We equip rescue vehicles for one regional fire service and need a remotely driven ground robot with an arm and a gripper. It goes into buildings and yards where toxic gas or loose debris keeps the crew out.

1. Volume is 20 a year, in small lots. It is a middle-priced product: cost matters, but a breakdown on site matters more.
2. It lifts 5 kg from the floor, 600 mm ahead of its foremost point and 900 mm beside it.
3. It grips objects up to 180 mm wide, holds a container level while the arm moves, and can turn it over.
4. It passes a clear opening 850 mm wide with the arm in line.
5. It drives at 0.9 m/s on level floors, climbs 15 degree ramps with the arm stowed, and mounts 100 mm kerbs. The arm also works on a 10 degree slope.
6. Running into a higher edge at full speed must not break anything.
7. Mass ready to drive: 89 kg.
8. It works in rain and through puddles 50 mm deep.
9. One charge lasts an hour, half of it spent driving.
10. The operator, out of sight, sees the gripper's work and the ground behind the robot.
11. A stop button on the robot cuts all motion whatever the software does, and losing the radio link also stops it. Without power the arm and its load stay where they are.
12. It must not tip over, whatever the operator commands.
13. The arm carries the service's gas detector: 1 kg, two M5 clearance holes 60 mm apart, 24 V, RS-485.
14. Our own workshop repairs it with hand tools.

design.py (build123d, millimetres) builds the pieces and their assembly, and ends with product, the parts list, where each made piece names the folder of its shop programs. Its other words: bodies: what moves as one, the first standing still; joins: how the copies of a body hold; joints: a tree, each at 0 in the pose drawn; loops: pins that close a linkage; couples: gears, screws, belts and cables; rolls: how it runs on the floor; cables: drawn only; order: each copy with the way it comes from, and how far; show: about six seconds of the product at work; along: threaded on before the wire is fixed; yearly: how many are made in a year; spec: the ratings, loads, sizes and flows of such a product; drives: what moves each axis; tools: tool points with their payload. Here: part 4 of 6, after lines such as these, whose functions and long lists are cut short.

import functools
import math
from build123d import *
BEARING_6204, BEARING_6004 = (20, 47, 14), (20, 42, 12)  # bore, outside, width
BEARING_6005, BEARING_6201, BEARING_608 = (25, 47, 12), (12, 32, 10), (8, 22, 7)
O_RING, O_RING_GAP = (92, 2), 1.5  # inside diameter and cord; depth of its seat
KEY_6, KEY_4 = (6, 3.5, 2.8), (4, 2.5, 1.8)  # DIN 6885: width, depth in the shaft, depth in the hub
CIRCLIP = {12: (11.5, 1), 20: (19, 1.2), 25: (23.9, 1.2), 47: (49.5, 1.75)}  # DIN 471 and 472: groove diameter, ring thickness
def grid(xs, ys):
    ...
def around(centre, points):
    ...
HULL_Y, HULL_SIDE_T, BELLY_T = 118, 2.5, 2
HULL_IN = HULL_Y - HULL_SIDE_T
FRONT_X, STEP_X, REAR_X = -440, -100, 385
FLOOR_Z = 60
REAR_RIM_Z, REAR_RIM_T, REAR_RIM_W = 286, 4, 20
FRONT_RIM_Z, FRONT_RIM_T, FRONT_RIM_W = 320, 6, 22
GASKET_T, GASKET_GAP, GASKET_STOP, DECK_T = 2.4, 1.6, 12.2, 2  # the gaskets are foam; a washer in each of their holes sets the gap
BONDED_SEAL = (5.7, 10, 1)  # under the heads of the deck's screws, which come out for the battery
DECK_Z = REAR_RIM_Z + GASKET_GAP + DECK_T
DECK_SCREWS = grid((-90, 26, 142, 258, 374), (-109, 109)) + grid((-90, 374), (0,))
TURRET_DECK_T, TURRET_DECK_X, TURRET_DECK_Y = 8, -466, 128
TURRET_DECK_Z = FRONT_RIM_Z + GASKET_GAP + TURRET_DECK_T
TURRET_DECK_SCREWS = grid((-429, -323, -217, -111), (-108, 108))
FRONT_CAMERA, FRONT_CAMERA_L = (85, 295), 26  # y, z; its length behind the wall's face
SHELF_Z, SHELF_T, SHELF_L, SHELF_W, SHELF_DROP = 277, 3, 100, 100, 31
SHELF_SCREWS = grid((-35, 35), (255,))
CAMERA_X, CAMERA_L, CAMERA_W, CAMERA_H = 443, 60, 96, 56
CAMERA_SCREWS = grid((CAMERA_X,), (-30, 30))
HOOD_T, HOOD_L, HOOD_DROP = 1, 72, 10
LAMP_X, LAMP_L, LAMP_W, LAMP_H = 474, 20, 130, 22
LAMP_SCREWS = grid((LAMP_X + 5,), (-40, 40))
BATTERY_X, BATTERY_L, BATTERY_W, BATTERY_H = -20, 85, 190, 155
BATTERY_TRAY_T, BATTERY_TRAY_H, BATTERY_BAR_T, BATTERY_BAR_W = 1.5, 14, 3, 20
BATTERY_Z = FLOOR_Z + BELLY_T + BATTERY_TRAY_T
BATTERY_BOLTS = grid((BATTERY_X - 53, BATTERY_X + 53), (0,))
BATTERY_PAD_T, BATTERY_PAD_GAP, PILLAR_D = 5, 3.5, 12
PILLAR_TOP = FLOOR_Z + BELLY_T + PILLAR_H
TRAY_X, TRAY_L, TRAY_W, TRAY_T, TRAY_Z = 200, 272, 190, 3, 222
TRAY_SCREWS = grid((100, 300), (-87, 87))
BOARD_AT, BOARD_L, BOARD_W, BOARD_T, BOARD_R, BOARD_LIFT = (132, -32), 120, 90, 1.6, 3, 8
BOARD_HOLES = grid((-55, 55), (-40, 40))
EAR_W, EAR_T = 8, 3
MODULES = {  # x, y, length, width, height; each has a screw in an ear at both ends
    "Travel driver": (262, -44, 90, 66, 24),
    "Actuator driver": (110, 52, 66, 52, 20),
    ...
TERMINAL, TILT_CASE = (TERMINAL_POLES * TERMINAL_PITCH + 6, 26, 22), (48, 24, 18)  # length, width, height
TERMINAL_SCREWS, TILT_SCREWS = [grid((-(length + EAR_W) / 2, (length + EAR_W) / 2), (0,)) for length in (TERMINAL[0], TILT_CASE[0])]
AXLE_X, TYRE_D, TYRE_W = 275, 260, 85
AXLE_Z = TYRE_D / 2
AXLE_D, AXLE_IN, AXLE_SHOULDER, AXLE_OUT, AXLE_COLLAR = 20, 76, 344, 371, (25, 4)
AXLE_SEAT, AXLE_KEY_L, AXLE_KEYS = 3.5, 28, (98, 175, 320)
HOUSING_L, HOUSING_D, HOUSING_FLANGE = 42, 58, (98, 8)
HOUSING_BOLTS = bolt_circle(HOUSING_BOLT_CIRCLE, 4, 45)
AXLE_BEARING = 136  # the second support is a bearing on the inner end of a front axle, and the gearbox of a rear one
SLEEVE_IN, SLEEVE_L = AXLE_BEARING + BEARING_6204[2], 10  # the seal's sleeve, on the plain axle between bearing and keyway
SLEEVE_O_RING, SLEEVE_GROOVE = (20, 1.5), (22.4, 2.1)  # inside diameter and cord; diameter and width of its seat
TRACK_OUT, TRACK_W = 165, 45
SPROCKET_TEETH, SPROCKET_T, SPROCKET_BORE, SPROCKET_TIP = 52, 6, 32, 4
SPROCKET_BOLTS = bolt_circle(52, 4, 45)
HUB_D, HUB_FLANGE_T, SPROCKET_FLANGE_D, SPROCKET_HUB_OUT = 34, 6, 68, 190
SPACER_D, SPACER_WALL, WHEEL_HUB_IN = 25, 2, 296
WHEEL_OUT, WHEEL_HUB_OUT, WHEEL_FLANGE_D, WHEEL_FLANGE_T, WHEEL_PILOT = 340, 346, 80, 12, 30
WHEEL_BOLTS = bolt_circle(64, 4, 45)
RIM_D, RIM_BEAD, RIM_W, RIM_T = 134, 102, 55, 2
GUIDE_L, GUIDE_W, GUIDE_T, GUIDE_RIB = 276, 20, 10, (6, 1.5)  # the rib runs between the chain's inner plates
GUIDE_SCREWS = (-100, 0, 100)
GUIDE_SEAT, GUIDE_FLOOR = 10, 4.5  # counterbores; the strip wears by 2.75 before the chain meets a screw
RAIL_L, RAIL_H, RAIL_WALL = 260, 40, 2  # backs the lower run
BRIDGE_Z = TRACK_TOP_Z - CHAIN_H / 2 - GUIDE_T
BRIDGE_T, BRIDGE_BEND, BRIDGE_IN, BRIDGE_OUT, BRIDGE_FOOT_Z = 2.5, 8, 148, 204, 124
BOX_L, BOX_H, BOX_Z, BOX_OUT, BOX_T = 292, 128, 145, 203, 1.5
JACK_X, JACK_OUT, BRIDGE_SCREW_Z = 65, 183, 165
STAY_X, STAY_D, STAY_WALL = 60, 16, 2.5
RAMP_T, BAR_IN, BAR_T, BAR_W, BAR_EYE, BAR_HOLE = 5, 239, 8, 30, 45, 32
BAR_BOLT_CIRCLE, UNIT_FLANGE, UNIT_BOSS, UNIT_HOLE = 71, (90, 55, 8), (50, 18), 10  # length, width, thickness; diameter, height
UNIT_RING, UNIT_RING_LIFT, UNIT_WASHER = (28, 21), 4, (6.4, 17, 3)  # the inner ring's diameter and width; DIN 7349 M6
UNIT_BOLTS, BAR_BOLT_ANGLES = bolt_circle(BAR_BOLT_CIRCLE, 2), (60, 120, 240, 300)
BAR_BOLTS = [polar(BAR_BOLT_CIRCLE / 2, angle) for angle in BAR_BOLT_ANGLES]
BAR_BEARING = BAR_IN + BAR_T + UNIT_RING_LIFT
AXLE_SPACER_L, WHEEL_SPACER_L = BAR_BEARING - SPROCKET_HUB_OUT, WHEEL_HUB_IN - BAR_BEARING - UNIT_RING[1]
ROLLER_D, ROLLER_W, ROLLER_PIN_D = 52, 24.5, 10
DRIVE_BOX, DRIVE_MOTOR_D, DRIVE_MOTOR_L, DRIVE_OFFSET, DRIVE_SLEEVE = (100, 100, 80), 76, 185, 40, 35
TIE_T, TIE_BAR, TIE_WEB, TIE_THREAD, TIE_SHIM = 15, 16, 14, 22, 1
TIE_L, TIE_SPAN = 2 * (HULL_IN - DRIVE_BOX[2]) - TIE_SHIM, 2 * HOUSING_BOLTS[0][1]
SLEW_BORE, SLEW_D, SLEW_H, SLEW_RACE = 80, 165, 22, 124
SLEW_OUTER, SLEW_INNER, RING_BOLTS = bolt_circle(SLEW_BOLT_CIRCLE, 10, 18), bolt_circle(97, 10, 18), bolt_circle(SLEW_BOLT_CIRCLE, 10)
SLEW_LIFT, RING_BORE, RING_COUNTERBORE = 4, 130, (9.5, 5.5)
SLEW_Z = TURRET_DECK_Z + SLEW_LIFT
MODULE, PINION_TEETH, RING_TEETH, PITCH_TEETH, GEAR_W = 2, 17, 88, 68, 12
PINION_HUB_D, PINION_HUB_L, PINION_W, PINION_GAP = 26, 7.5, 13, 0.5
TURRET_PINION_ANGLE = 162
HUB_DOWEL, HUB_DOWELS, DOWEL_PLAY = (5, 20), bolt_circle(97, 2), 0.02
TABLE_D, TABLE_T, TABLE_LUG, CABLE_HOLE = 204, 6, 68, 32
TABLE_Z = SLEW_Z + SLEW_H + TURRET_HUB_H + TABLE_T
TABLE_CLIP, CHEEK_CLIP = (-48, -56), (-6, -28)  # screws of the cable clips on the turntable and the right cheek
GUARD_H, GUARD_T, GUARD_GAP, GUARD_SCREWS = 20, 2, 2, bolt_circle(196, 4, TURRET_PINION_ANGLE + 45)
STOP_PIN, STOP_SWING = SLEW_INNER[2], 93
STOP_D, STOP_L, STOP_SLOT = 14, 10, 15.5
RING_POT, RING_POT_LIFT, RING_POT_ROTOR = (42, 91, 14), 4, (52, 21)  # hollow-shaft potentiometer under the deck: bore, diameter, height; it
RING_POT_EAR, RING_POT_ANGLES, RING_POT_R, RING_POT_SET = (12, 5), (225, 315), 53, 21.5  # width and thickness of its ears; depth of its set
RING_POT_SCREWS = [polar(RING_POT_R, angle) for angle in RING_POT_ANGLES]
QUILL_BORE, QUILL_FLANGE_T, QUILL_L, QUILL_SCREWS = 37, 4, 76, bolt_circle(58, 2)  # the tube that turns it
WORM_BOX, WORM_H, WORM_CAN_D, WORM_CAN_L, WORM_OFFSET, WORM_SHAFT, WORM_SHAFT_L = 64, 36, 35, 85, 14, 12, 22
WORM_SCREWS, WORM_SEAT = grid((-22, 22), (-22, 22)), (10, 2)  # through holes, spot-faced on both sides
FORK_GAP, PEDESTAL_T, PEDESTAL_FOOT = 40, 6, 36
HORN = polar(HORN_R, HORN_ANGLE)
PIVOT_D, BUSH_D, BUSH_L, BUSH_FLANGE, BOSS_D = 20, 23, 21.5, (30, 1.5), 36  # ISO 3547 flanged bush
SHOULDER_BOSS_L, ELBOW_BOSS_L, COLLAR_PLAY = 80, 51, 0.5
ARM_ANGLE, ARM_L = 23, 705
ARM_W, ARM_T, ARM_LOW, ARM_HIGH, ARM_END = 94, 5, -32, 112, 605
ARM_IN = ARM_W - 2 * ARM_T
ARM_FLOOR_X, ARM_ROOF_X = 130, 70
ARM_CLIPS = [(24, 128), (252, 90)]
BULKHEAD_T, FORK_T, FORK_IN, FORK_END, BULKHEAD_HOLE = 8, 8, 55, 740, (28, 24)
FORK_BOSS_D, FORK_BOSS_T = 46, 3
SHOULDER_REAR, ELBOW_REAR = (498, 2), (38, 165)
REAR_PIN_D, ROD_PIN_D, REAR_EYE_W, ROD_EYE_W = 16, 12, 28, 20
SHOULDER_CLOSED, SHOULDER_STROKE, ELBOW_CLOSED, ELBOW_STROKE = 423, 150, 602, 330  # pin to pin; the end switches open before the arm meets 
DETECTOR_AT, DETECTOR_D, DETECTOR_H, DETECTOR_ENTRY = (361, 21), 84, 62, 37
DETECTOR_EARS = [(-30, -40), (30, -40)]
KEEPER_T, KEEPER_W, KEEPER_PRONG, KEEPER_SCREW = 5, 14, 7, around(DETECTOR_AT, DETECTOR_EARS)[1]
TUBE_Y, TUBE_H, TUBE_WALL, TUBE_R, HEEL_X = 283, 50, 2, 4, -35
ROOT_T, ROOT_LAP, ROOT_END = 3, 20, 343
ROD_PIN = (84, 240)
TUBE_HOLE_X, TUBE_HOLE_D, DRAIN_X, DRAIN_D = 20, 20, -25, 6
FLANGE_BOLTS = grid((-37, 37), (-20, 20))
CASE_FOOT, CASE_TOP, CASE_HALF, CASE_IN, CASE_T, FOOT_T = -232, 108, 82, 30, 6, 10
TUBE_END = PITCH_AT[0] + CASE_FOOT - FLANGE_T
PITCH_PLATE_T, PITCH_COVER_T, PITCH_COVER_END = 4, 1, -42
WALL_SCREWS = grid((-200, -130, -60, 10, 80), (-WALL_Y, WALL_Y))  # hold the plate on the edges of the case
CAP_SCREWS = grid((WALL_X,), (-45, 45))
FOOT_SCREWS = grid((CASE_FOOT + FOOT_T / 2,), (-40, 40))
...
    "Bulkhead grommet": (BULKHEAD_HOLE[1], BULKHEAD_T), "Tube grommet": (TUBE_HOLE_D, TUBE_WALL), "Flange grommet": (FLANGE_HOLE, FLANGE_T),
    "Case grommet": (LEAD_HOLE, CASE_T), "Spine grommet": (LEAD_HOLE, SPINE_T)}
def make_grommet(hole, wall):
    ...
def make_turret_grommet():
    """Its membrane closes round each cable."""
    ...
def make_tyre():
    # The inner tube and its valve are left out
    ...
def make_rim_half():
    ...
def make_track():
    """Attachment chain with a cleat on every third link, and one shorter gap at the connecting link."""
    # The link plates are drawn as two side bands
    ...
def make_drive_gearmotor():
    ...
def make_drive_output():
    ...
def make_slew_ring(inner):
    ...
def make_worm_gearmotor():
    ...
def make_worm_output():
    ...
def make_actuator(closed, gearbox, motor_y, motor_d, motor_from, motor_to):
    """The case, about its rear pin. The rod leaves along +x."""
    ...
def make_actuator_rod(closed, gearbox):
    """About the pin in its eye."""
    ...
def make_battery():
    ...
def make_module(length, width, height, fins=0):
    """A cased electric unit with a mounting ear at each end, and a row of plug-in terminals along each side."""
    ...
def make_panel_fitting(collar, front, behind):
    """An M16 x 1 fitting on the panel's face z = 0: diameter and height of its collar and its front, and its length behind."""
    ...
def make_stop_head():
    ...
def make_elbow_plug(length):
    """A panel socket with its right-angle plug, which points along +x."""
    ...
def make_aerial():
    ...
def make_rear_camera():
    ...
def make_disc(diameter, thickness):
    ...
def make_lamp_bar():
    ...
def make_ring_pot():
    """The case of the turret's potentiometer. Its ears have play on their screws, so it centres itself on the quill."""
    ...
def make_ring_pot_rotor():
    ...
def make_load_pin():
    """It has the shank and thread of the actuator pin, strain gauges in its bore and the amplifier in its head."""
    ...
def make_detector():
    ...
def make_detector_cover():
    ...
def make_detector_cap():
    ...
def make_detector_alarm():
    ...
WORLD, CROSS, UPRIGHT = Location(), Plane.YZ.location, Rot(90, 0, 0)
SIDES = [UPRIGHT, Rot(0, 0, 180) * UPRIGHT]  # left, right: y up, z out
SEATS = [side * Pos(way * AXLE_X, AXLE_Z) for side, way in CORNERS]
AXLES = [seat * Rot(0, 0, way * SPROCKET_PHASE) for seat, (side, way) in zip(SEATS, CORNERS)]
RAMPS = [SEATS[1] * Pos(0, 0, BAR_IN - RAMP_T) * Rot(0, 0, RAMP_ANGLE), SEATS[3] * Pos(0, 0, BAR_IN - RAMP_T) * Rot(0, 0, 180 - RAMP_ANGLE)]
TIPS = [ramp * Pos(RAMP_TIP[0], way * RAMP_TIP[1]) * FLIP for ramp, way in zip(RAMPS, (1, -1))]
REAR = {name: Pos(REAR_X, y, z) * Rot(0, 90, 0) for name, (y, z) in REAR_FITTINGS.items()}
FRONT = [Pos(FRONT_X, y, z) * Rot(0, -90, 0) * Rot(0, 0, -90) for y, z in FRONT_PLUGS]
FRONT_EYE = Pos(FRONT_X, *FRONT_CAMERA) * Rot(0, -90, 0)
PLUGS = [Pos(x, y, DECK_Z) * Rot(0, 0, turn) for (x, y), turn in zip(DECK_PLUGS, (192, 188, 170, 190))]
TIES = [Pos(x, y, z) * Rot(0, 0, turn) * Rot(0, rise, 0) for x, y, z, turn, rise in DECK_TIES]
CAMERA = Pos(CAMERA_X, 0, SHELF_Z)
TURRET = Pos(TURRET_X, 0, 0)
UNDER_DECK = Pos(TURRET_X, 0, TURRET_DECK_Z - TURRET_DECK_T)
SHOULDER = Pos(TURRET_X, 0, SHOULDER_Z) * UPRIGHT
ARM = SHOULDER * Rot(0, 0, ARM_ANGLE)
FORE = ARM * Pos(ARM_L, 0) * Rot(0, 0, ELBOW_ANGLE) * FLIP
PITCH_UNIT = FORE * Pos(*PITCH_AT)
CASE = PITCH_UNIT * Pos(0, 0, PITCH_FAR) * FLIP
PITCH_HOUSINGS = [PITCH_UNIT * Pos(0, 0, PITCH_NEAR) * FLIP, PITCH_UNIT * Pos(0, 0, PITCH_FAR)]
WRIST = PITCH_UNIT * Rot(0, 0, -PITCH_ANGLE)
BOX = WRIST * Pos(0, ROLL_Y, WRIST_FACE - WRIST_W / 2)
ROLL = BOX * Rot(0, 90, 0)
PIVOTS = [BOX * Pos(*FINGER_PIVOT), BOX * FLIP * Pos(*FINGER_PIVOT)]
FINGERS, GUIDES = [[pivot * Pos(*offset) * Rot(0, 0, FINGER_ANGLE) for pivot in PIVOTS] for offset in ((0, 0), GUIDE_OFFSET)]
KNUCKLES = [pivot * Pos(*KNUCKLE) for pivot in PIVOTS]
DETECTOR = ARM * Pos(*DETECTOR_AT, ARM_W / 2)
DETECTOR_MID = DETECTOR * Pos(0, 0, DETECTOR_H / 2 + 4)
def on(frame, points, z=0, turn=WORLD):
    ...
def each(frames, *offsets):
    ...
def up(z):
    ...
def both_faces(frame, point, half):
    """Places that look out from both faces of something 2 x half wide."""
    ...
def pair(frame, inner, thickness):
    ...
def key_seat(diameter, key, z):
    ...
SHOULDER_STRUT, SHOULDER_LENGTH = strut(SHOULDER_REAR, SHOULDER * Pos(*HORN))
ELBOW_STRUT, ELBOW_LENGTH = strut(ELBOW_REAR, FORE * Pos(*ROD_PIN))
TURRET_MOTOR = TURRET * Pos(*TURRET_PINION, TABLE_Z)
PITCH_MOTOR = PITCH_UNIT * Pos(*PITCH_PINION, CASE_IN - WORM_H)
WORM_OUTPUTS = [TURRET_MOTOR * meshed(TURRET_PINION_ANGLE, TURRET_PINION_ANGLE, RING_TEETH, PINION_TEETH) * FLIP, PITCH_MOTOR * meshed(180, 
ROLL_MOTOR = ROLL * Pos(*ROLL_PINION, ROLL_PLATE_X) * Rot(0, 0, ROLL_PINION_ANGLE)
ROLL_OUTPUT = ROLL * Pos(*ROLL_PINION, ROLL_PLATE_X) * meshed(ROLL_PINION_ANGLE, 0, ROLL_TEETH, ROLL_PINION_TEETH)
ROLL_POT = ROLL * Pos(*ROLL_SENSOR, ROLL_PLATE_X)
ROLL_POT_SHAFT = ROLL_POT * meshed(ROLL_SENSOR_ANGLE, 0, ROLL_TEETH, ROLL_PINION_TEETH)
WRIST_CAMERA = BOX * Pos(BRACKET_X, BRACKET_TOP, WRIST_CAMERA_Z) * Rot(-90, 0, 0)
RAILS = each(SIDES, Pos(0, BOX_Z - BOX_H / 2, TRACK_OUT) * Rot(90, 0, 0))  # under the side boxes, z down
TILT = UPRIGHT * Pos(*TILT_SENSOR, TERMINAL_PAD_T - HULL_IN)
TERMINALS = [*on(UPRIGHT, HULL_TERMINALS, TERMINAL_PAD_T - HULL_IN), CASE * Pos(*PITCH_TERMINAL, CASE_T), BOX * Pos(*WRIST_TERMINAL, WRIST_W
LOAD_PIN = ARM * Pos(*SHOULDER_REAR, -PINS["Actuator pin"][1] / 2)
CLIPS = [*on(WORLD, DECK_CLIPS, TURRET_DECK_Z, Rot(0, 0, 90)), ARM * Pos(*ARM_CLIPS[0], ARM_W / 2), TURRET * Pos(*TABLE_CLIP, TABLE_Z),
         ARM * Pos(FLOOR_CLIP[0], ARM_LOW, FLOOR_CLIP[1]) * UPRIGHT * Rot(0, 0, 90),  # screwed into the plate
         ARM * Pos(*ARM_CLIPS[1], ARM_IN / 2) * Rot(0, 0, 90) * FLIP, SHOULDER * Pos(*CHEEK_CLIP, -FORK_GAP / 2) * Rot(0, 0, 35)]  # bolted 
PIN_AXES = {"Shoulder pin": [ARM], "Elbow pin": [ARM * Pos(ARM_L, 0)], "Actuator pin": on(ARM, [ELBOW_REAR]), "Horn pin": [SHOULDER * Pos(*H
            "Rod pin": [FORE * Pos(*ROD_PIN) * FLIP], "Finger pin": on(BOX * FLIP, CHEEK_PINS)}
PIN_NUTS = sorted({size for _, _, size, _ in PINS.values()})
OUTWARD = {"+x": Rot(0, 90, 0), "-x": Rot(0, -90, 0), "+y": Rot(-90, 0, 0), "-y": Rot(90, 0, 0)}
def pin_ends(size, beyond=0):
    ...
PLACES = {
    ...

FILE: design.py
    "Gasket stop": on(WORLD, DECK_SCREWS, REAR_RIM_Z) + on(WORLD, TURRET_DECK_SCREWS, FRONT_RIM_Z),
    "Deck cover": [up(DECK_Z - DECK_T)],
    "Deck screw seal": on(WORLD, DECK_SCREWS, DECK_Z),
    "Deck screw": on(WORLD, DECK_SCREWS, DECK_Z + BONDED_SEAL[2]),
    "Power plug": PLUGS[:1] + FRONT[:1],
    "Deck plug": PLUGS[1:] + FRONT[1:],
    "Green lamp": [REAR["lamp"]],
    "Charge plug": [REAR["charger"] * Rot(0, 0, -90)],
    "Stop button": [REAR["stop"]],
    "Stop button head": [REAR["stop"]],
    "Key switch": [REAR["key"]],
    "Aerial": [REAR["aerial"]],
    "Front camera": [FRONT_EYE],
    "Panel nut": each([REAR[name] for name in ("lamp", "charger", "stop", "key", "aerial")], FLIP * up(BELLY_T)) + each(PLUGS, FLIP * up(DECK_T)) + each([*FRONT, FRONT_EYE], FLIP * up(BELLY_T)),
    "Gland": [REAR["gland"], PITCH_UNIT * Pos(CASE_FOOT, PITCH_GLAND_Y) * OUTWARD["-x"], BOX * Pos(WRIST_GLAND[0], -WRIST_H / 2, WRIST_GLAND[1]) * OUTWARD["-y"]],
    "Gland nut": [REAR["gland"] * FLIP * up(BELLY_T), BOX * Pos(WRIST_GLAND[0], -WRIST_IN, WRIST_GLAND[1]) * OUTWARD["+y"]],
    "Lamp shelf": [WORLD],
    "Shelf screw": [Pos(REAR_X + SHELF_T, y, z) * OUTWARD["+x"] for y, z in SHELF_SCREWS],
    "Lock nut M5": [Pos(REAR_X - BELLY_T, y, z) * OUTWARD["-x"] for y, z in SHELF_SCREWS] + each(CLIPS[5:], up(2)),
    "Rear camera": [CAMERA],
    "Camera cap": [CAMERA * Pos(10, -CAMERA_W / 2, CAMERA_H / 2 - 1) * OUTWARD["-y"]],
    "Camera light": [CAMERA * Pos(CAMERA_L / 2, 24, CAMERA_H / 2 + 6) * OUTWARD["+x"]],
    "Camera hood": [CAMERA * up(CAMERA_H)],
    "Lamp bar": [Pos(LAMP_X, 0, SHELF_Z - SHELF_T)],
    "Lamp screw": on(WORLD, LAMP_SCREWS, SHELF_Z),
    "Camera screw": on(WORLD, CAMERA_SCREWS, SHELF_Z - SHELF_T, FLIP) + on(WORLD, CAMERA_SCREWS, SHELF_Z + CAMERA_H + HOOD_T),
    # Battery and electronics
    "Battery": [Pos(BATTERY_X, 0, BATTERY_Z)],
    "Battery pillar": on(WORLD, BATTERY_BOLTS, FLOOR_Z + BELLY_T),
    "Battery bar": [Pos(BATTERY_X, 0, PILLAR_TOP)],
    "Battery pad": [Pos(BATTERY_X, 0, PILLAR_TOP - BATTERY_PAD_T)],
    "Battery screw": on(WORLD, BATTERY_BOLTS, PILLAR_TOP + BATTERY_BAR_T),
    "Electronics tray": [up(TRAY_Z)],
    "Tray screw": on(WORLD, TRAY_SCREWS, TRAY_Z + TRAY_T),
    "Board standoff": on(WORLD, around(BOARD_AT, BOARD_HOLES), TRAY_Z + TRAY_T),
    "Controller board": [Pos(*BOARD_AT, TRAY_Z + TRAY_T + BOARD_LIFT)],
    "Board screw": on(WORLD, around(BOARD_AT, BOARD_HOLES), TRAY_Z + TRAY_T + BOARD_LIFT + BOARD_T),
    **{name: [Pos(*MODULES[name][:2], TRAY_Z + TRAY_T)] for name in MODULES},
    "Module screw": [place for name in MODULES for place in on(WORLD, module_screws(name), TRAY_Z + TRAY_T + EAR_T)],
    "Terminal block": TERMINALS,
    "Tilt sensor": [TILT],
    "Terminal screw": each(TERMINALS, *on(WORLD, TERMINAL_SCREWS, EAR_T)) + on(TILT, TILT_SCREWS, EAR_T),
    "Cable clip": CLIPS,
    "Clip screw": each(CLIPS[:5], up(2)),
    "Arm clip screw": on(ARM, ARM_CLIPS[1:], ARM_W / 2) + on(SHOULDER, [CHEEK_CLIP], -FORK_GAP / 2 - PEDESTAL_T, FLIP),
    "Cable tie": TIES,
    # Running gear
    "Drive gearmotor": on(UPRIGHT, [(AXLE_X, AXLE_Z)], HULL_IN - DRIVE_BOX[2] / 2) + on(UPRIGHT, [(AXLE_X, AXLE_Z)], DRIVE_BOX[2] / 2 - HULL_IN),
    "Drive output": each(AXLES[::2], up(HULL_IN - DRIVE_BOX[2] / 2)),
    "Motor tie": [Pos(AXLE_X + x - TIE_T / 2, -TIE_SHIM / 2, AXLE_Z) * CROSS for x in (-TIE_SPAN / 2, TIE_SPAN / 2)],
    "Tie shim": [Pos(AXLE_X + x, (TIE_L + TIE_SHIM) / 2, AXLE_Z) * UPRIGHT * Rot(0, 0, 90) for x in (-TIE_SPAN / 2, TIE_SPAN / 2)],
    "Rear axle": AXLES[::2],
    "Front axle": AXLES[1::2],
    "Motor key": each(AXLES[::2], key_seat(AXLE_D, KEY_6, AXLE_KEYS[0])),
    "Hub key": each(AXLES, *[key_seat(AXLE_D, KEY_6, z) for z in AXLE_KEYS[1:]]),
    "Axle bearing inner": each(AXLES, up(AXLE_BEARING)),
    "Axle bearing outer": each(SEATS, up(AXLE_BEARING)),
    "End bearing inner": each(AXLES[1::2], up(AXLE_IN)),
    "End bearing outer": each(SEATS[1::2], up(AXLE_IN)),
    "Rear housing": SEATS[::2],
    "Front housing": SEATS[1::2],
    "Housing circlip": [seat * up(z - CIRCLIP[47][1]) for seat, z in zip(SEATS, 2 * (AXLE_BEARING, AXLE_IN))],
    "Axle seal": each(SEATS, up(HULL_Y + HOUSING_L - 1) * FLIP),
    "Housing O-ring": each(SEATS, up(HULL_Y + O_RING_GAP / 2)),
    "Gearbox screw": each(SEATS[::2], *on(WORLD, HOUSING_BOLTS, HULL_Y + HOUSING_FLANGE[1])),
    "Housing screw": each(SEATS[1::2], *on(WORLD, HOUSING_BOLTS, HULL_Y + HOUSING_FLANGE[1])),
    "Sleeve O-ring": each(AXLES, up(SLEEVE_IN + SLEEVE_GROOVE[1] / 2)),
    "Seal sleeve": each(AXLES, up(SLEEVE_IN)),
    "Sprocket hub": AXLES,
    "Sprocket": each(AXLES, up(TRACK_OUT - SPROCKET_T / 2)),
    "Sprocket screw": each(AXLES, *on(WORLD, SPROCKET_BOLTS, TRACK_OUT + SPROCKET_T / 2 + HUB_FLANGE_T)),
    "Track": each(SIDES, up(TRACK_OUT)),
    "Jack screw": each(SIDES, *on(WORLD, grid((-JACK_X, JACK_X), (BRIDGE_Z - BRIDGE_T - 5.3,)), JACK_OUT, OUTWARD["+y"])),
    "Jack nut": each(SIDES, *on(WORLD, grid((-JACK_X, JACK_X), (BOX_Z + BOX_H / 2,)), JACK_OUT, OUTWARD["+y"])),
    "Track bridge": SIDES,
    "Bridge screw": each(SIDES, *[Pos(x * (BOX_L / 2 + BRIDGE_T), BRIDGE_SCREW_Z, JACK_OUT) * OUTWARD[side] for x, side in ((1, "+x"), (-1, "-x"))]),
    "Guide strip": each(each(SIDES, Pos(0, BRIDGE_Z, TRACK_OUT)) + each(RAILS, up(RAIL_H) * UPRIGHT), up(-GUIDE_W / 2)),
    "Guide screw": each(SIDES, *on(WORLD, grid(GUIDE_SCREWS, (BRIDGE_Z + GUIDE_FLOOR,)), TRACK_OUT, OUTWARD["+y"])),
    "Guide nut": each(SIDES, *on(WORLD, grid(GUIDE_SCREWS, (BRIDGE_Z - BRIDGE_T,)), TRACK_OUT, OUTWARD["-y"])),
    "Slide rail": each(RAILS, up(RAIL_H / 2)),
    "Rail screw": each(RAILS, *on(WORLD, grid(GUIDE_SCREWS, (0,)), RAIL_H + GUIDE_FLOOR)),
    "Axle spacer": each(AXLES, up(SPROCKET_HUB_OUT)),
    "Wheel spacer": each(AXLES, up(WHEEL_HUB_IN - WHEEL_SPACER_L)),
    "Stay": each(SIDES, *on(WORLD, grid((-STAY_X, STAY_X), (AXLE_Z,)), HULL_Y)),
    "Stay screw": each(SIDES, *on(WORLD, grid((-STAY_X, STAY_X), (AXLE_Z,)), BAR_IN + BAR_T)),
    "Side bar": each(SIDES, Pos(0, AXLE_Z, BAR_IN)),
    "Bar bearing inner": each(AXLES, up(BAR_BEARING)),
    "Bar bearing outer": each(SEATS, up(BAR_IN + BAR_T)),
    "Unit washer": each(SEATS, *on(WORLD, UNIT_BOLTS, BAR_IN + BAR_T + UNIT_FLANGE[2])),
    "Unit screw": each(SEATS, *on(WORLD, UNIT_BOLTS, BAR_IN + BAR_T + UNIT_FLANGE[2] + UNIT_WASHER[2])),
    "Left ramp": RAMPS[:1],
    "Right ramp": RAMPS[1:],
    "Ramp washer": each(SEATS[1::2], *on(WORLD, BAR_BOLTS, BAR_IN - RAMP_T, FLIP)),
    "Ramp screw": each(SEATS[1::2], *on(WORLD, BAR_BOLTS, BAR_IN - RAMP_T - WASHER[6][2], FLIP)),
    "Ramp roller": each(TIPS, up(0.25)),
    "Roller screw": TIPS,
    "Roller nut": each(TIPS, FLIP * up(RAMP_T)),
    "Wheel hub": AXLES,
    "Rim half": each(AXLES, up(WHEEL_OUT) * FLIP, up(WHEEL_OUT)),
    "Tyre": each(AXLES, up(WHEEL_OUT)),
    "Wheel screw": each(AXLES, *on(WORLD, WHEEL_BOLTS, WHEEL_OUT + RIM_T)),
    "Axle washer": each(AXLES, up(WHEEL_HUB_OUT)),
    "Axle nut": each(AXLES, up(WHEEL_HUB_OUT + WASHER[16][2])),
    # Turret
    "Turret gasket": [up(FRONT_RIM_Z)],
    "Turret deck": [up(TURRET_DECK_Z - TURRET_DECK_T)],
    "Turret deck screw": on(WORLD, TURRET_DECK_SCREWS, TURRET_DECK_Z),
    "Bearing spacer": [TURRET * up(TURRET_DECK_Z)],
    "Slewing ring outer": [TURRET * up(SLEW_Z)],
    "Slewing ring inner": [TURRET * up(SLEW_Z)],
    "Ring gear": [TURRET * up(SLEW_Z + SLEW_H) * Rot(0, 0, TURRET_PINION_ANGLE)],
    "Ring screw": on(TURRET, SLEW_OUTER, SLEW_Z + SLEW_H + GEAR_W - RING_COUNTERBORE[1]),
    "Turret hub": [TURRET * up(SLEW_Z + SLEW_H)],
    "Hub dowel": on(TURRET, HUB_DOWELS, SLEW_Z + SLEW_H),
    "Turntable": [TURRET * up(TABLE_Z - TABLE_T)],
    "Turret grommet": [TURRET * up(TABLE_Z - TABLE_T)],
    "Gear guard": [TURRET * up(TABLE_Z - TABLE_T)],
    "Guard screw": on(TURRET, GUARD_SCREWS, TABLE_Z - TABLE_T - GUARD_T - 1, FLIP),
    "Turntable screw": on(TURRET, SLEW_INNER, TABLE_Z),
    "Stop sleeve": on(TURRET, [STOP_PIN], SLEW_Z, FLIP),
    "Stop screw": on(TURRET, [STOP_PIN], SLEW_Z - STOP_L, FLIP),
    "Cable quill": [TURRET * up(TABLE_Z - TABLE_T) * FLIP],
    "Quill screw": on(TURRET, QUILL_SCREWS, TABLE_Z - TABLE_T - QUILL_FLANGE_T, FLIP),
    "Turret sensor": [UNDER_DECK],
    "Turret sensor screw": on(UNDER_DECK, RING_POT_SCREWS, -RING_POT_EAR[1], FLIP),
    "Turret sensor rotor": [UNDER_DECK],
    "Rotor set screw": [UNDER_DECK * Pos(0, RING_POT_ROTOR[0] / 2 - 0.05, -RING_POT_SET) * OUTWARD["+y"]],
    "Worm gearmotor": [TURRET_MOTOR * Rot(0, 180, 0), PITCH_MOTOR * FLIP * Rot(0, 0, -90)],
    "Worm output": WORM_OUTPUTS,
    "Pinion": each(WORM_OUTPUTS, up(PINION_GAP)),
    "Set screw": each(WORM_OUTPUTS, Pos(0, WORM_SHAFT / 2 + 6, PINION_GAP + PINION_HUB_L / 2) * OUTWARD["+y"]),
    "Turret motor screw": on(TURRET_MOTOR, WORM_SCREWS, WORM_H - WORM_SEAT[1]),
    "Pedestal cheek": pair(SHOULDER, FORK_GAP / 2, PEDESTAL_T),
    "Shoulder boss": [SHOULDER * up(-SHOULDER_BOSS_L / 2)],
    "Pivot bush": both_faces(SHOULDER, (0, 0), SHOULDER_BOSS_L / 2) + both_faces(FORE, (0, 0), ELBOW_BOSS_L / 2),
    # Lower arm
    "Arm side": pair(ARM, ARM_IN / 2, ARM_T),
    "Arm floor": [ARM * Pos(FLOOR_MID, ARM_LOW) * OUTWARD["+y"]],
    "Arm roof": [ARM * Pos((ARM_ROOF_X + ARM_END - BULKHEAD_T) / 2, ARM_HIGH - ARM_T) * OUTWARD["+y"]],
    "Arm bulkhead": [ARM * Pos(ARM_END - BULKHEAD_T, 0) * OUTWARD["+x"]],
    "Bulkhead grommet": [ARM * Pos(ARM_END - BULKHEAD_T, BULKHEAD_HOLE[0]) * OUTWARD["+x"]],
    "Fork plate": pair(ARM, FORK_IN / 2, FORK_T),
    "Fork boss": pair(ARM * Pos(ARM_L, 0), FORK_IN / 2 + FORK_T, FORK_BOSS_T),
    "Shoulder actuator": [SHOULDER_STRUT],
    "Shoulder rod": [SHOULDER_STRUT * Pos(SHOULDER_LENGTH, 0)],
    "Elbow actuator": [ELBOW_STRUT],
    "Elbow rod": [ELBOW_STRUT * Pos(ELBOW_LENGTH, 0)],
    "Actuator collar": both_faces(ARM, SHOULDER_REAR, ARM_W / 2) + both_faces(ARM, ELBOW_REAR, ARM_W / 2),
    "Rod collar": both_faces(SHOULDER, HORN, ROD_EYE_W / 2 + COLLAR_PLAY / 2) + both_faces(FORE, ROD_PIN, ROD_EYE_W / 2 + COLLAR_PLAY / 2),
    **{name: each(PIN_AXES[name], up(PINS[name][1] / 2) * FLIP) for name in PINS},
    **{f"Washer M{size}": pin_ends(size) for size in PIN_NUTS},
    **{f"Lock nut M{size}": pin_ends(size, WASHER[size][2]) for size in PIN_NUTS},
    "Load pin": [LOAD_PIN],
    "Load pin washer": [LOAD_PIN * up(PINS["Actuator pin"][1])],
    "Load pin nut": [LOAD_PIN * up(PINS["Actuator pin"][1] + WASHER[12][2])],
    "Pin keeper": [ARM * Pos(*SHOULDER_REAR, -ARM_W / 2 - KEEPER_T)],
    "Keeper screw": on(ARM, [KEEPER_SCREW], -ARM_W / 2 - KEEPER_T, FLIP),
    "Gas detector": [DETECTOR],
    "Detector cover": [DETECTOR * up(DETECTOR_H)],
    "Detector window": [DETECTOR * up(DETECTOR_H + 11)],
    "Detector cap": [DETECTOR_MID * Pos(-10, 58) * OUTWARD["+y"]],
    "Detector plug": [DETECTOR_MID * Pos(-78, DETECTOR_ENTRY) * OUTWARD["-x"]],
    "Detector alarm": [DETECTOR_MID * Pos(50, DETECTOR_ENTRY) * OUTWARD["+x"]],
    "Detector beacon": [DETECTOR_MID * Pos(79, DETECTOR_ENTRY + 18) * OUTWARD["+y"]],
    "Detector sensor": [DETECTOR_MID * Pos(0, -52) * OUTWARD["-y"]],
    "Detector guard": [DETECTOR_MID * Pos(0, -94) * OUTWARD["-y"]],
    "Detector screw": on(DETECTOR, DETECTOR_EARS, 5),
    # Forearm
    "Forearm tube": [FORE * Pos(0, TUBE_Y)],
    "Root plate": pair(FORE, FORK_GAP / 2, ROOT_T),
    "Heel plate": [FORE * Pos(HEEL_X, (TUBE_Y + TUBE_H / 2 + BOSS_D) / 2) * OUTWARD["+x"]],
    "Elbow boss": [FORE * up(-ELBOW_BOSS_L / 2)],
    "Forearm flange": [FORE * Pos(TUBE_END, TUBE_Y) * CROSS],
    "Flange grommet": [FORE * Pos(TUBE_END, TUBE_Y) * CROSS],
    "Tube grommet": [FORE * Pos(TUBE_HOLE_X, TUBE_Y - TUBE_H / 2) * OUTWARD["+y"]],
    "Flange screw": on(FORE * Pos(TUBE_END, TUBE_Y) * CROSS, FLANGE_BOLTS, 0, FLIP),
    # Pitch unit
    "Pitch case": [CASE],
    "Case grommet": [CASE * Pos(*SENSOR_HOLE)],
    "Pitch foot": [PITCH_UNIT * Pos(CASE_FOOT, 0) * CROSS],
    "Pitch cap": [PITCH_UNIT * Pos(CASE_TOP - CASE_T, 0) * CROSS],
    "Pitch plate": [PITCH_UNIT * up(PITCH_NEAR)],
    "Pitch cover": [PITCH_UNIT * up(PITCH_NEAR - PITCH_COVER_T)],
    "Pitch cover screw": on(PITCH_UNIT, PITCH_COVER_SCREWS, PITCH_NEAR - PITCH_COVER_T, FLIP),
    "Case screw": [CASE * Pos(*hole) * OUTWARD["-y"] for hole in CASE_PLUG_HOLES],
    "Plate dowel": on(PITCH_UNIT, PLATE_DOWELS, PITCH_NEAR),
    "Pitch plate screw": on(PITCH_UNIT, WALL_SCREWS + CAP_SCREWS + FOOT_SCREWS, PITCH_NEAR, FLIP),
    "Pitch motor screw": on(PITCH_MOTOR, WORM_SCREWS, WORM_SEAT[1], FLIP),
    "Pitch housing": PITCH_HOUSINGS,
    "Pitch shim": each(PITCH_HOUSINGS, up(BEARING_6004[2] - PITCH_SPIGOT_L)),
    "Pitch housing screw": on(PITCH_UNIT, PITCH_HOUSING_BOLTS, -CASE_IN) + on(PITCH_UNIT, PITCH_HOUSING_BOLTS, CASE_IN, FLIP),
    "Pitch bearing inner": each(PITCH_HOUSINGS, up(-PITCH_SPIGOT_L)),
    "Pitch bearing outer": each(PITCH_HOUSINGS, up(-PITCH_SPIGOT_L)),
    "Pitch shaft": [WRIST],
    "Pitch key": [WRIST * key_seat(BEARING_6004[0], KEY_6, PITCH_KEY_Z)],
    "Pitch gear": [WRIST * up(PITCH_GEAR_Z)],
    "Pitch spacer": [WRIST * up(PITCH_GEAR_Z + PITCH_GEAR_L)],
    "Pitch circlip": [WRIST * up(PITCH_GROOVE)],
    "Magnet cup": [WRIST * up(PITCH_SHAFT_END - MAGNET_CUP[1])],
    "Sensor magnet": [WRIST * up(PITCH_SHAFT_END - MAGNET[1])],
    "Angle sensor": [PITCH_HOUSINGS[1] * up(PITCH_HOUSING_T)],
    "Sensor screw": on(PITCH_HOUSINGS[1], SENSOR_SCREWS, PITCH_HOUSING_T + 4),
    # Long wrist box
    "Wrist spine": [BOX * up(WRIST_W / 2 - SPINE_T)],
    "Spine grommet": [BOX * Pos(*WRIST_CAMERA_HOLE, WRIST_W / 2 - SPINE_T)],
    "Spine screw": on(WRIST, PITCH_BOLTS, WRIST_FACE - SPINE_T, FLIP),
    "Camera bracket": [BOX],
    "Bracket screw": on(BOX, BRACKET_SCREWS, WRIST_W / 2 + BRACKET_T),
    "Wrist camera": [WRIST_CAMERA],
    "Wrist camera screw": on(WRIST_CAMERA, WRIST_CAMERA_SCREWS, -BRACKET_T, FLIP),
    "Wrist front": [ROLL * up(WRIST_FRONT - FRONT_T)],
    "Front screw": on(BOX, grid((FRONT_MID,), FRONT_SCREWS), WRIST_W / 2),
    "Wrist shell": [BOX],
    "Shell screw": on(BOX, grid((FRONT_MID,), SHELL_SIDE_SCREWS), -WRIST_W / 2, FLIP) + on(BOX, grid(SPINE_EDGE_SCREWS, (-WRIST_H / 2,)), SPINE_Z, OUTWARD["-y"])
                   + on(BOX, grid((WRIST_REAR,), SHELL_REAR_SCREWS), SPINE_Z, OUTWARD["-x"]),
    "Lid nut": [BOX * Pos(x, WRIST_IN - SHELL_T, LIP_Z) * OUTWARD["-y"] for x in LID_SCREWS],
    "Wrist lid": [BOX * Pos((WRIST_REAR + WRIST_FRONT) / 2, WRIST_IN) * OUTWARD["+y"]],
    "Lid screw": [BOX * Pos(x, WRIST_H / 2, z) * OUTWARD["+y"] for x, z in grid(LID_SCREWS, (SPINE_Z, LIP_Z))],
    "Roll housing": [ROLL],
    "Roll housing screw": on(ROLL, ROLL_BOLTS, WRIST_FRONT - FRONT_T - ROLL_FLANGE_T, FLIP),
    "Roll seal": [ROLL * up(WRIST_FRONT - 1) * FLIP],
    "Roll bearing inner": each([ROLL], *map(up, ROLL_BEARINGS)),
    "Roll bearing outer": each([ROLL], *map(up, ROLL_BEARINGS)),
    "Roll spacer": [ROLL * up(ROLL_BEARINGS[0] - ROLL_SPACER_L)],
    "Bore circlip": [ROLL * up(ROLL_BEARINGS[1] - CIRCLIP[47][1])],
    "Roll spindle": [ROLL],

    "Roll key": [ROLL * key_seat(BEARING_6005[0], KEY_4, ROLL_GEAR_X + ROLL_GEAR_L / 2)],
    "Roll gear": [ROLL * up(ROLL_GEAR_X)],
    "Roll circlip": [ROLL * up(ROLL_GEAR_X - CIRCLIP[25][1])],
    "Roll post": on(ROLL, ROLL_POSTS, ROLL_PLATE_X + ROLL_PLATE_T),
    "Roll post screw": on(ROLL, ROLL_POSTS, WRIST_FRONT),
    "Roll motor plate": [ROLL * up(ROLL_PLATE_X)],
    "Roll plate screw": on(ROLL, ROLL_POSTS, ROLL_PLATE_X, FLIP),
    "Roll gearmotor": [ROLL_MOTOR],
    "Roll sensor": [ROLL_POT],
    "Pinion bearing outer": on(ROLL, [ROLL_PINION], WRIST_FRONT - FRONT_T),
    "Sensor nut": [ROLL_POT * up(ROLL_PLATE_T - SENSOR_NUT_SEAT[1])],
    "Roll sensor shaft": [ROLL_POT_SHAFT],
    "Sensor pinion": [ROLL_POT_SHAFT * up(SENSOR_PINION_Z)],
    "Sensor set screw": [ROLL_POT_SHAFT * Pos(0, SENSOR_FLAT + 5, SENSOR_PINION_Z + SENSOR_PINION_HUB[1] / 2) * OUTWARD["+y"]],
    "Roll output": [ROLL_OUTPUT],
    "Roll pinion": [ROLL_OUTPUT * up(ROLL_PINION_Z)],
    "Pinion bearing inner": on(ROLL, [ROLL_PINION], WRIST_FRONT - FRONT_T),
    "Pinion pin": [ROLL_OUTPUT * Pos(0, CROSS_PINS["Pinion pin"] / 2, CROSS_PIN_AT) * OUTWARD["+y"]],
    "Gearmotor screw": on(ROLL_MOTOR, PLANET_SCREWS, ROLL_PLATE_T) + on(ROLL, PLANET_SCREWS, ADAPTER_X + ADAPTER_FLOOR),
    # Gripper
    "Motor adapter": [ROLL * up(ADAPTER_X)],
    "Adapter screw": on(ROLL, ADAPTER_BOLTS, ADAPTER_X, FLIP),
    "Grip gearmotor": [ROLL * up(ADAPTER_X)],
    "Grip output": [ROLL * up(ADAPTER_X)],
    "Lead screw": [ROLL],
    "Drive pin": [ROLL * Pos(0, CROSS_PINS["Drive pin"] / 2, ADAPTER_X + CROSS_PIN_AT) * OUTWARD["+y"]],
    "Thrust bearing inner": [ROLL * up(THRUST_X)],
    "Thrust bearing outer": [ROLL * up(THRUST_X)],
    "Screw circlip": [ROLL * up(THRUST_X + BEARING_6201[2])],
    "Gripper base": [ROLL * up(BASE_X)],
    "Base screw": on(ROLL, BASE_BOLTS, BASE_X + BASE_T),
    "Gripper cheek": pair(BOX, CHEEK_IN, CHEEK_T),
    "Cheek screw": on(ROLL, CHEEK_HOLES, BASE_X, FLIP),
    "Gripper nut": [BOX * Pos(NUT_X, 0)],
    "Stop washer": [ROLL * up(SCREW_END)],
    "Stop washer screw": [ROLL * up(SCREW_END + STOP_WASHER[2])],
    "Nut pin": on(BOX, grid((NUT_X,), (NUT_PIN_Y, -NUT_PIN_Y))),
    "Pin clip": [place for y in (NUT_PIN_Y, -NUT_PIN_Y) for place in both_faces(BOX, (NUT_X, y), NUT_PIN_GROOVE + 0.05)],
    "Finger plate": [place for finger in FINGERS for place in pair(finger, FINGER_IN, FINGER_T)],
    "Guide link": [place for guide in GUIDES for place in pair(guide, FINGER_IN, FINGER_T)],
    "Finger hub": FINGERS + GUIDES,
    "Link pin": each(FINGERS, Pos(*CRANK_END)) + each(FINGERS + GUIDES, Pos(FINGER_L, 0)),
    "Push link": [place for pivot in PIVOTS for place in pair(pivot * Pos(0, -FINGER_CRANK) * Rot(0, 0, -math.degrees(math.asin(LINK_RISE / LINK_L))), LINK_IN, LINK_T)],
    "Finger post": each(FINGERS, *on(WORLD, FINGER_TIES, -FINGER_IN)),
    "Finger screw": [place for finger in FINGERS for point in FINGER_TIES for place in both_faces(finger, point, FINGER_IN + FINGER_T)],
    "Guide post": each(GUIDES, Pos(*GUIDE_TIE, -FINGER_IN)),
    "Guide post screw": [place for guide in GUIDES for place in both_faces(guide, GUIDE_TIE, FINGER_IN + FINGER_T)],
    "Fingertip": [place for knuckle in KNUCKLES for place in pair(knuckle, JAW_W / 2, FINGER_T)],
    "Jaw": each(KNUCKLES, Pos(JAW_X, TIP_FACE + JAW_H / 2)),
    "Jaw pad": each(KNUCKLES, Pos(JAW_X, TIP_FACE) * OUTWARD["-y"]),
    "Jaw screw": [place for knuckle in KNUCKLES for point in JAW_SCREWS for place in both_faces(knuckle, point, JAW_W / 2 + FINGER_T)],
}

# Screws without a lock nut get medium thread locker. Those that stay in the hull's walls, the turret deck and the turntable are set in sealant. Neither is listed as a join
SCREWS = {  # standard, size, length
    "Deck screw": ("ISO7380", 5, 10), "Shelf screw": ("ISO7380", 5, 12), "Camera screw": ("ISO7380", 4, 8), "Lamp screw": ("ISO7380", 4, 10), "Battery screw": ("ISO4762", 6, 12), "Tray screw": ("ISO4762", 5, 8),
    "Board screw": ("ISO4762", 3, 6), "Module screw": ("ISO4762", 3, 6), "Terminal screw": ("ISO4762", 3, 6), "Clip screw": ("ISO7380", 5, 8), "Arm clip screw": ("ISO7380", 5, 16),
    "Gearbox screw": ("ISO4762", 8, 110), "Housing screw": ("ISO4762", 8, 20), "Rail screw": ("ISO7380", 5, 50), "Stop screw": ("ISO4762", 5, 20), "Guide post screw": ("ISO7380", 4, 12),
    "Sprocket screw": ("ISO4762", 6, 12), "Jack screw": ("ISO4017", 8, 100), "Bridge screw": ("ISO4017", 8, 12), "Guide screw": ("ISO7380", 5, 16), "Unit screw": ("ISO4762", 6, 18), "Keeper screw": ("ISO4762", 5, 10),
    "Stay screw": ("ISO4762", 8, 16), "Ramp screw": ("ISO4762", 6, 14), "Wheel screw": ("ISO7380", 8, 16), "Turret deck screw": ("ISO7380", 6, 16), "Ring screw": ("ISO4762", 5, 40),
    "Turntable screw": ("ISO4762", 5, 30), "Guard screw": ("ISO4762", 3, 8), "Quill screw": ("ISO4762", 4, 10), "Set screw": ("ISO4026", 4, 6), "Turret motor screw": ("ISO4762", 5, 40), "Detector screw": ("ISO4762", 5, 10),
    "Flange screw": ("ISO4762", 6, 16), "Pitch cover screw": ("ISO4762", 4, 6), "Case screw": ("ISO7380", 4, 6), "Pitch plate screw": ("ISO10642", 3, 10), "Pitch motor screw": ("ISO4762", 5, 40),
    "Pitch housing screw": ("ISO7380", 4, 12), "Sensor screw": ("ISO4762", 3, 10), "Spine screw": ("ISO4762", 6, 12), "Wrist camera screw": ("ISO4762", 3, 8), "Front screw": ("ISO7380", 5, 16),
    "Shell screw": ("ISO7380", 3, 8), "Lid screw": ("ISO7380", 3, 8), "Roll housing screw": ("ISO4762", 5, 16), "Sensor set screw": ("ISO4026", 3, 5), "Roll post screw": ("ISO10642", 5, 20),
    "Roll plate screw": ("ISO4762", 5, 16), "Gearmotor screw": ("ISO4762", 3, 10), "Adapter screw": ("ISO4762", 4, 20), "Base screw": ("ISO4762", 6, 16), "Turret sensor screw": ("ISO4762", 4, 12), "Rotor set screw": ("ISO4026", 3, 5),
    "Cheek screw": ("ISO4762", 4, 16), "Finger screw": ("ISO7380", 4, 12), "Jaw screw": ("ISO7380", 4, 12), "Bracket screw": ("ISO4762", 4, 10), "Stop washer screw": ("ISO4762", 5, 12)}


def placed(name, shape=None):
    shape = shape or make_screw(*SCREWS[name])
    return [place * shape for place in PLACES[name]]


if __name__ == "__main__":
    assembly = Compound(children=[
        *placed("Belly", make_belly()),  # Belly
        *placed("Hull side", make_hull_side()),  # Hull side
        *placed("Cross tube", make_cross_tube()),  # Cross tube
        *placed("Terminal pad", make_terminal_pad()),  # Terminal pad
        *placed("Sensor pad", make_sensor_pad()),  # Sensor pad
        *placed("Lifting peg", make_lifting_peg()),  # Lifting peg
        *placed("Step wall", make_step_wall()),  # Step wall
        *placed("Rear rim", make_rear_rim()),  # Rear rim
        *placed("Front rim", make_front_rim()),  # Front rim
        *placed("Tray tab", make_tray_tab()),  # Tray tab
        *placed("Side box", make_side_box()),  # Side box
        *placed("Battery tray", make_battery_tray()),  # Battery tray
        *placed("Weld nut", make_weld_nut()),  # Weld nut
        *placed("Rail nut", make_clinch_nut(5)),  # Rail nut
        *placed("Deck gasket", make_deck_gasket()),  # Deck gasket
        *placed("Gasket stop", make_washer(6)),  # Gasket stop
        *placed("Deck cover", make_deck_cover()),  # Deck cover
        *placed("Deck screw seal", make_flat_ring(*BONDED_SEAL)),  # Deck screw seal
        *placed("Deck screw"),  # Deck screw
        *placed("Power plug", make_elbow_plug(30)),  # Power plug
        *placed("Deck plug", make_elbow_plug(30)),  # Deck plug
        *placed("Green lamp", make_panel_fitting((20, 3), (17, 10), 26)),  # Green lamp
        *placed("Charge plug", make_elbow_plug(68)),  # Charge plug
        *placed("Stop button", make_panel_fitting((20, 5), (12, 9), 30)),  # Stop button
        *placed("Stop button head", make_stop_head()),  # Stop button head
        *placed("Key switch", make_panel_fitting((22, 4), (15, 10), 30)),  # Key switch
        *placed("Aerial", make_aerial()),  # Aerial
        *placed("Front camera", make_panel_fitting((22, 3), (20, 10), FRONT_CAMERA_L)),  # Front camera
        *placed("Panel nut", make_hex_nut(16, 19, 3)),  # Panel nut
        *placed("Gland", make_gland()),  # Gland
        *placed("Gland nut", make_hex_nut(16, 19, 3)),  # Gland nut
        *placed("Lamp shelf", make_lamp_shelf()),  # Lamp shelf
        *placed("Shelf screw"),  # Shelf screw
        *placed("Lock nut M5", make_lock_nut(5)),  # Lock nut M5
        *placed("Rear camera", make_rear_camera()),  # Rear camera
        *placed("Camera cap", make_disc(34, 4)),  # Camera cap
        *placed("Camera light", make_disc(24, 4)),  # Camera light
        *placed("Camera hood", make_camera_hood()),  # Camera hood
        *placed("Lamp bar", make_lamp_bar()),  # Lamp bar
        *placed("Lamp screw"),  # Lamp screw
        *placed("Camera screw"),  # Camera screw
        *placed("Battery", make_battery()),  # Battery
        *placed("Battery pillar", make_battery_pillar()),  # Battery pillar
        *placed("Battery bar", make_battery_bar()),  # Battery bar
        *placed("Battery pad", make_battery_pad()),  # Battery pad
        *placed("Battery screw"),  # Battery screw
        *placed("Electronics tray", make_electronics_tray()),  # Electronics tray
        *placed("Tray screw"),  # Tray screw
        *placed("Board standoff", make_standoff(3, BOARD_LIFT, 5)),  # Board standoff
        *placed("Controller board", make_controller_board()),  # Controller board
        *placed("Board screw"),  # Board screw
        *placed("Travel driver", make_module(*MODULES["Travel driver"][2:], fins=8)),  # Travel driver
        *placed("Actuator driver", make_module(*MODULES["Actuator driver"][2:], fins=8)),  # Actuator driver
        *placed("Contactor", make_module(*MODULES["Contactor"][2:])),  # Contactor
        *placed("Converter", make_module(*MODULES["Converter"][2:], fins=8)),  # Converter
        *placed("Radio", make_module(*MODULES["Radio"][2:])),  # Radio
        *placed("Fuse holder", make_module(*MODULES["Fuse holder"][2:])),  # Fuse holder
        *placed("Fuse block", make_module(*MODULES["Fuse block"][2:])),  # Fuse block
        *placed("Module screw"),  # Module screw
        *placed("Terminal block", make_module(*TERMINAL)),  # Terminal block
        *placed("Tilt sensor", make_module(*TILT_CASE)),  # Tilt sensor
        *placed("Terminal screw"),  # Terminal screw
        *placed("Cable clip", make_cable_clip()),  # Cable clip
        *placed("Clip screw"),  # Clip screw
        *placed("Arm clip screw"),  # Arm clip screw
        *placed("Cable tie", make_cable_tie()),  # Cable tie
        *placed("Drive gearmotor", make_drive_gearmotor()),  # Drive gearmotor
        *placed("Drive output", make_drive_output()),  # Drive output
        *placed("Motor tie", make_motor_tie()),  # Motor tie
        *placed("Tie shim", make_tie_shim()),  # Tie shim
        *placed("Rear axle", make_rear_axle()),  # Rear axle
        *placed("Front axle", make_front_axle()),  # Front axle
        *placed("Motor key", make_key(KEY_6, AXLE_KEY_L)),  # Motor key
        *placed("Hub key", make_key(KEY_6, AXLE_KEY_L)),  # Hub key
        *placed("Axle bearing inner", make_inner_ring(BEARING_6204)),  # Axle bearing inner
        *placed("Axle bearing outer", make_outer_ring(BEARING_6204)),  # Axle bearing outer
        *placed("End bearing inner", make_inner_ring(BEARING_6204)),  # End bearing inner
        *placed("End bearing outer", make_outer_ring(BEARING_6204)),  # End bearing outer
        *placed("Rear housing", make_rear_housing()),  # Rear housing
        *placed("Front housing", make_front_housing()),  # Front housing
        *placed("Housing circlip", make_bore_circlip()),  # Housing circlip
        *placed("Axle seal", make_shaft_seal()),  # Axle seal
        *placed("Housing O-ring", make_o_ring(*O_RING)),  # Housing O-ring
        *placed("Gearbox screw"),  # Gearbox screw
        *placed("Housing screw"),  # Housing screw
        *placed("Sleeve O-ring", make_o_ring(*SLEEVE_O_RING)),  # Sleeve O-ring
        *placed("Seal sleeve", make_seal_sleeve()),  # Seal sleeve
        *placed("Sprocket hub", make_sprocket_hub()),  # Sprocket hub
        *placed("Sprocket", make_sprocket()),  # Sprocket
        *placed("Sprocket screw"),  # Sprocket screw
        *placed("Track", make_track()),  # Track
        *placed("Jack screw"),  # Jack screw
        *placed("Jack nut", make_hex_nut(8, HEX[8], NUT_HEIGHT[8][0])),  # Jack nut
        *placed("Track bridge", make_track_bridge()),  # Track bridge
        *placed("Bridge screw"),  # Bridge screw
        *placed("Guide strip", make_guide_strip()),  # Guide strip
        *placed("Guide screw"),  # Guide screw
        *placed("Guide nut", make_lock_nut(5)),  # Guide nut
        *placed("Slide rail", make_slide_rail()),  # Slide rail
        *placed("Rail screw"),  # Rail screw
        *placed("Axle spacer", make_axle_spacer()),  # Axle spacer
        *placed("Wheel spacer", make_wheel_spacer()),  # Wheel spacer
        *placed("Stay", make_stay()),  # Stay
        *placed("Stay screw"),  # Stay screw
        *placed("Side bar", make_side_bar()),  # Side bar
        *placed("Bar bearing inner", make_unit_ring()),  # Bar bearing inner
        *placed("Bar bearing outer", make_flange_unit()),  # Bar bearing outer
        *placed("Unit washer", make_flat_ring(*UNIT_WASHER)),  # Unit washer
        *placed("Unit screw"),  # Unit screw
        *placed("Left ramp", make_left_ramp()),  # Left ramp
        *placed("Right ramp", make_right_ramp()),  # Right ramp
        *placed("Ramp washer", make_washer(6)),  # Ramp washer
        *placed("Ramp screw"),  # Ramp screw
        *placed("Ramp roller", make_ramp_roller()),  # Ramp roller
        *placed("Roller screw", make_shoulder_screw(ROLLER_PIN_D, 25, 8, 13, (16, 7))),  # Roller screw
        *placed("Roller nut", make_hex_nut(8, HEX[8], NUT_HEIGHT[8][0])),  # Roller nut
        *placed("Wheel hub", make_wheel_hub()),  # Wheel hub
        *placed("Rim half", make_rim_half()),  # Rim half
        *placed("Tyre", make_tyre()),  # Tyre
        *placed("Wheel screw"),  # Wheel screw
        *placed("Axle washer", make_washer(16)),  # Axle washer
        *placed("Axle nut", make_lock_nut(16)),  # Axle nut
        *placed("Turret gasket", make_turret_gasket()),  # Turret gasket
        *placed("Turret deck", make_turret_deck()),  # Turret deck
        *placed("Turret deck screw"),  # Turret deck screw
        *placed("Bearing spacer", make_bearing_spacer()),  # Bearing spacer
        *placed("Slewing ring outer", make_slew_ring(inner=False)),  # Slewing ring outer
        *placed("Slewing ring inner", make_slew_ring(inner=True)),  # Slewing ring inner
        *placed("Ring gear", make_ring_gear()),  # Ring gear
        *placed("Ring screw"),  # Ring screw
        *placed("Turret hub", make_turret_hub()),  # Turret hub
        *placed("Hub dowel", make_dowel(*HUB_DOWEL)),  # Hub dowel
        *placed("Turntable", make_turntable()),  # Turntable
        *placed("Turret grommet", make_turret_grommet()),  # Turret grommet
        *placed("Gear guard", make_gear_guard()),  # Gear guard
        *placed("Guard screw"),  # Guard screw
        *placed("Turntable screw"),  # Turntable screw
        *placed("Stop sleeve", make_stop_sleeve()),  # Stop sleeve
        *placed("Stop screw"),  # Stop screw
        *placed("Cable quill", make_cable_quill()),  # Cable quill
        *placed("Quill screw"),  # Quill screw
        *placed("Turret sensor", make_ring_pot()),  # Turret sensor
        *placed("Turret sensor screw"),  # Turret sensor screw
        *placed("Turret sensor rotor", make_ring_pot_rotor()),  # Turret sensor rotor
        *placed("Rotor set screw"),  # Rotor set screw
        *placed("Worm gearmotor", make_worm_gearmotor()),  # Worm gearmotor
        *placed("Worm output", make_worm_output()),  # Worm output
        *placed("Pinion", make_pinion()),  # Pinion
        *placed("Set screw"),  # Set screw
        *placed("Turret motor screw"),  # Turret motor screw
        *placed("Pedestal cheek", make_pedestal_cheek()),  # Pedestal cheek
        *placed("Shoulder boss", make_shoulder_boss()),  # Shoulder boss
        *placed("Pivot bush", make_flanged_bush()),  # Pivot bush
        *placed("Arm side", make_arm_side()),  # Arm side
        *placed("Arm floor", make_arm_floor()),  # Arm floor
        *placed("Arm roof", make_arm_roof()),  # Arm roof
        *placed("Arm bulkhead", make_arm_bulkhead()),  # Arm bulkhead
        *placed("Bulkhead grommet", make_grommet(*GROMMETS["Bulkhead grommet"])),  # Bulkhead grommet
        *placed("Fork plate", make_fork_plate()),  # Fork plate
        *placed("Fork boss", make_fork_boss()),  # Fork boss
        *placed("Shoulder actuator", make_actuator(SHOULDER_CLOSED, 64, 42, 42, 60, 155)),  # Shoulder actuator
        *placed("Shoulder rod", make_actuator_rod(SHOULDER_CLOSED, 64)),  # Shoulder rod
        *placed("Elbow actuator", make_actuator(ELBOW_CLOSED, 140, 66, 50, 0, 208)),  # Elbow actuator
        *placed("Elbow rod", make_actuator_rod(ELBOW_CLOSED, 140)),  # Elbow rod
        *placed("Actuator collar", make_actuator_collar()),  # Actuator collar
        *placed("Rod collar", make_rod_collar()),  # Rod collar
        *placed("Shoulder pin", make_shoulder_pin()),  # Shoulder pin
        *placed("Elbow pin", make_elbow_pin()),  # Elbow pin
        *placed("Actuator pin", make_actuator_pin()),  # Actuator pin
        *placed("Horn pin", make_horn_pin()),  # Horn pin
        *placed("Rod pin", make_rod_pin()),  # Rod pin
        *placed("Finger pin", make_finger_pin()),  # Finger pin
        *placed("Washer M8", make_washer(8)),  # Washer M8
        *placed("Washer M10", make_washer(10)),  # Washer M10
        *placed("Washer M12", make_washer(12)),  # Washer M12
        *placed("Washer M16", make_washer(16)),  # Washer M16
        *placed("Lock nut M8", make_lock_nut(8)),  # Lock nut M8
        *placed("Lock nut M10", make_lock_nut(10)),  # Lock nut M10
        *placed("Lock nut M12", make_lock_nut(12)),  # Lock nut M12
        *placed("Lock nut M16", make_lock_nut(16)),  # Lock nut M16
        *placed("Load pin", make_load_pin()),  # Load pin
        *placed("Load pin washer", make_washer(12)),  # Load pin washer
        *placed("Load pin nut", make_lock_nut(12)),  # Load pin nut
        *placed("Pin keeper", make_pin_keeper()),  # Pin keeper
        *placed("Keeper screw"),  # Keeper screw
        *placed("Gas detector", make_detector()),  # Gas detector
        *placed("Detector cover", make_detector_cover()),  # Detector cover
        *placed("Detector window", make_disc(49, 3)),  # Detector window
        *placed("Detector cap", make_detector_cap()),  # Detector cap
        *placed("Detector plug", make_disc(28, 12)),  # Detector plug
        *placed("Detector alarm", make_detector_alarm()),  # Detector alarm
        *placed("Detector beacon", make_disc(28, 22)),  # Detector beacon
        *placed("Detector sensor", make_disc(32, 42)),  # Detector sensor
        *placed("Detector guard", make_disc(38, 14)),  # Detector guard
        *placed("Detector screw"),  # Detector screw
        *placed("Forearm tube", make_forearm_tube()),  # Forearm tube
        *placed("Root plate", make_root_plate()),  # Root plate
        *placed("Heel plate", make_heel_plate()),  # Heel plate
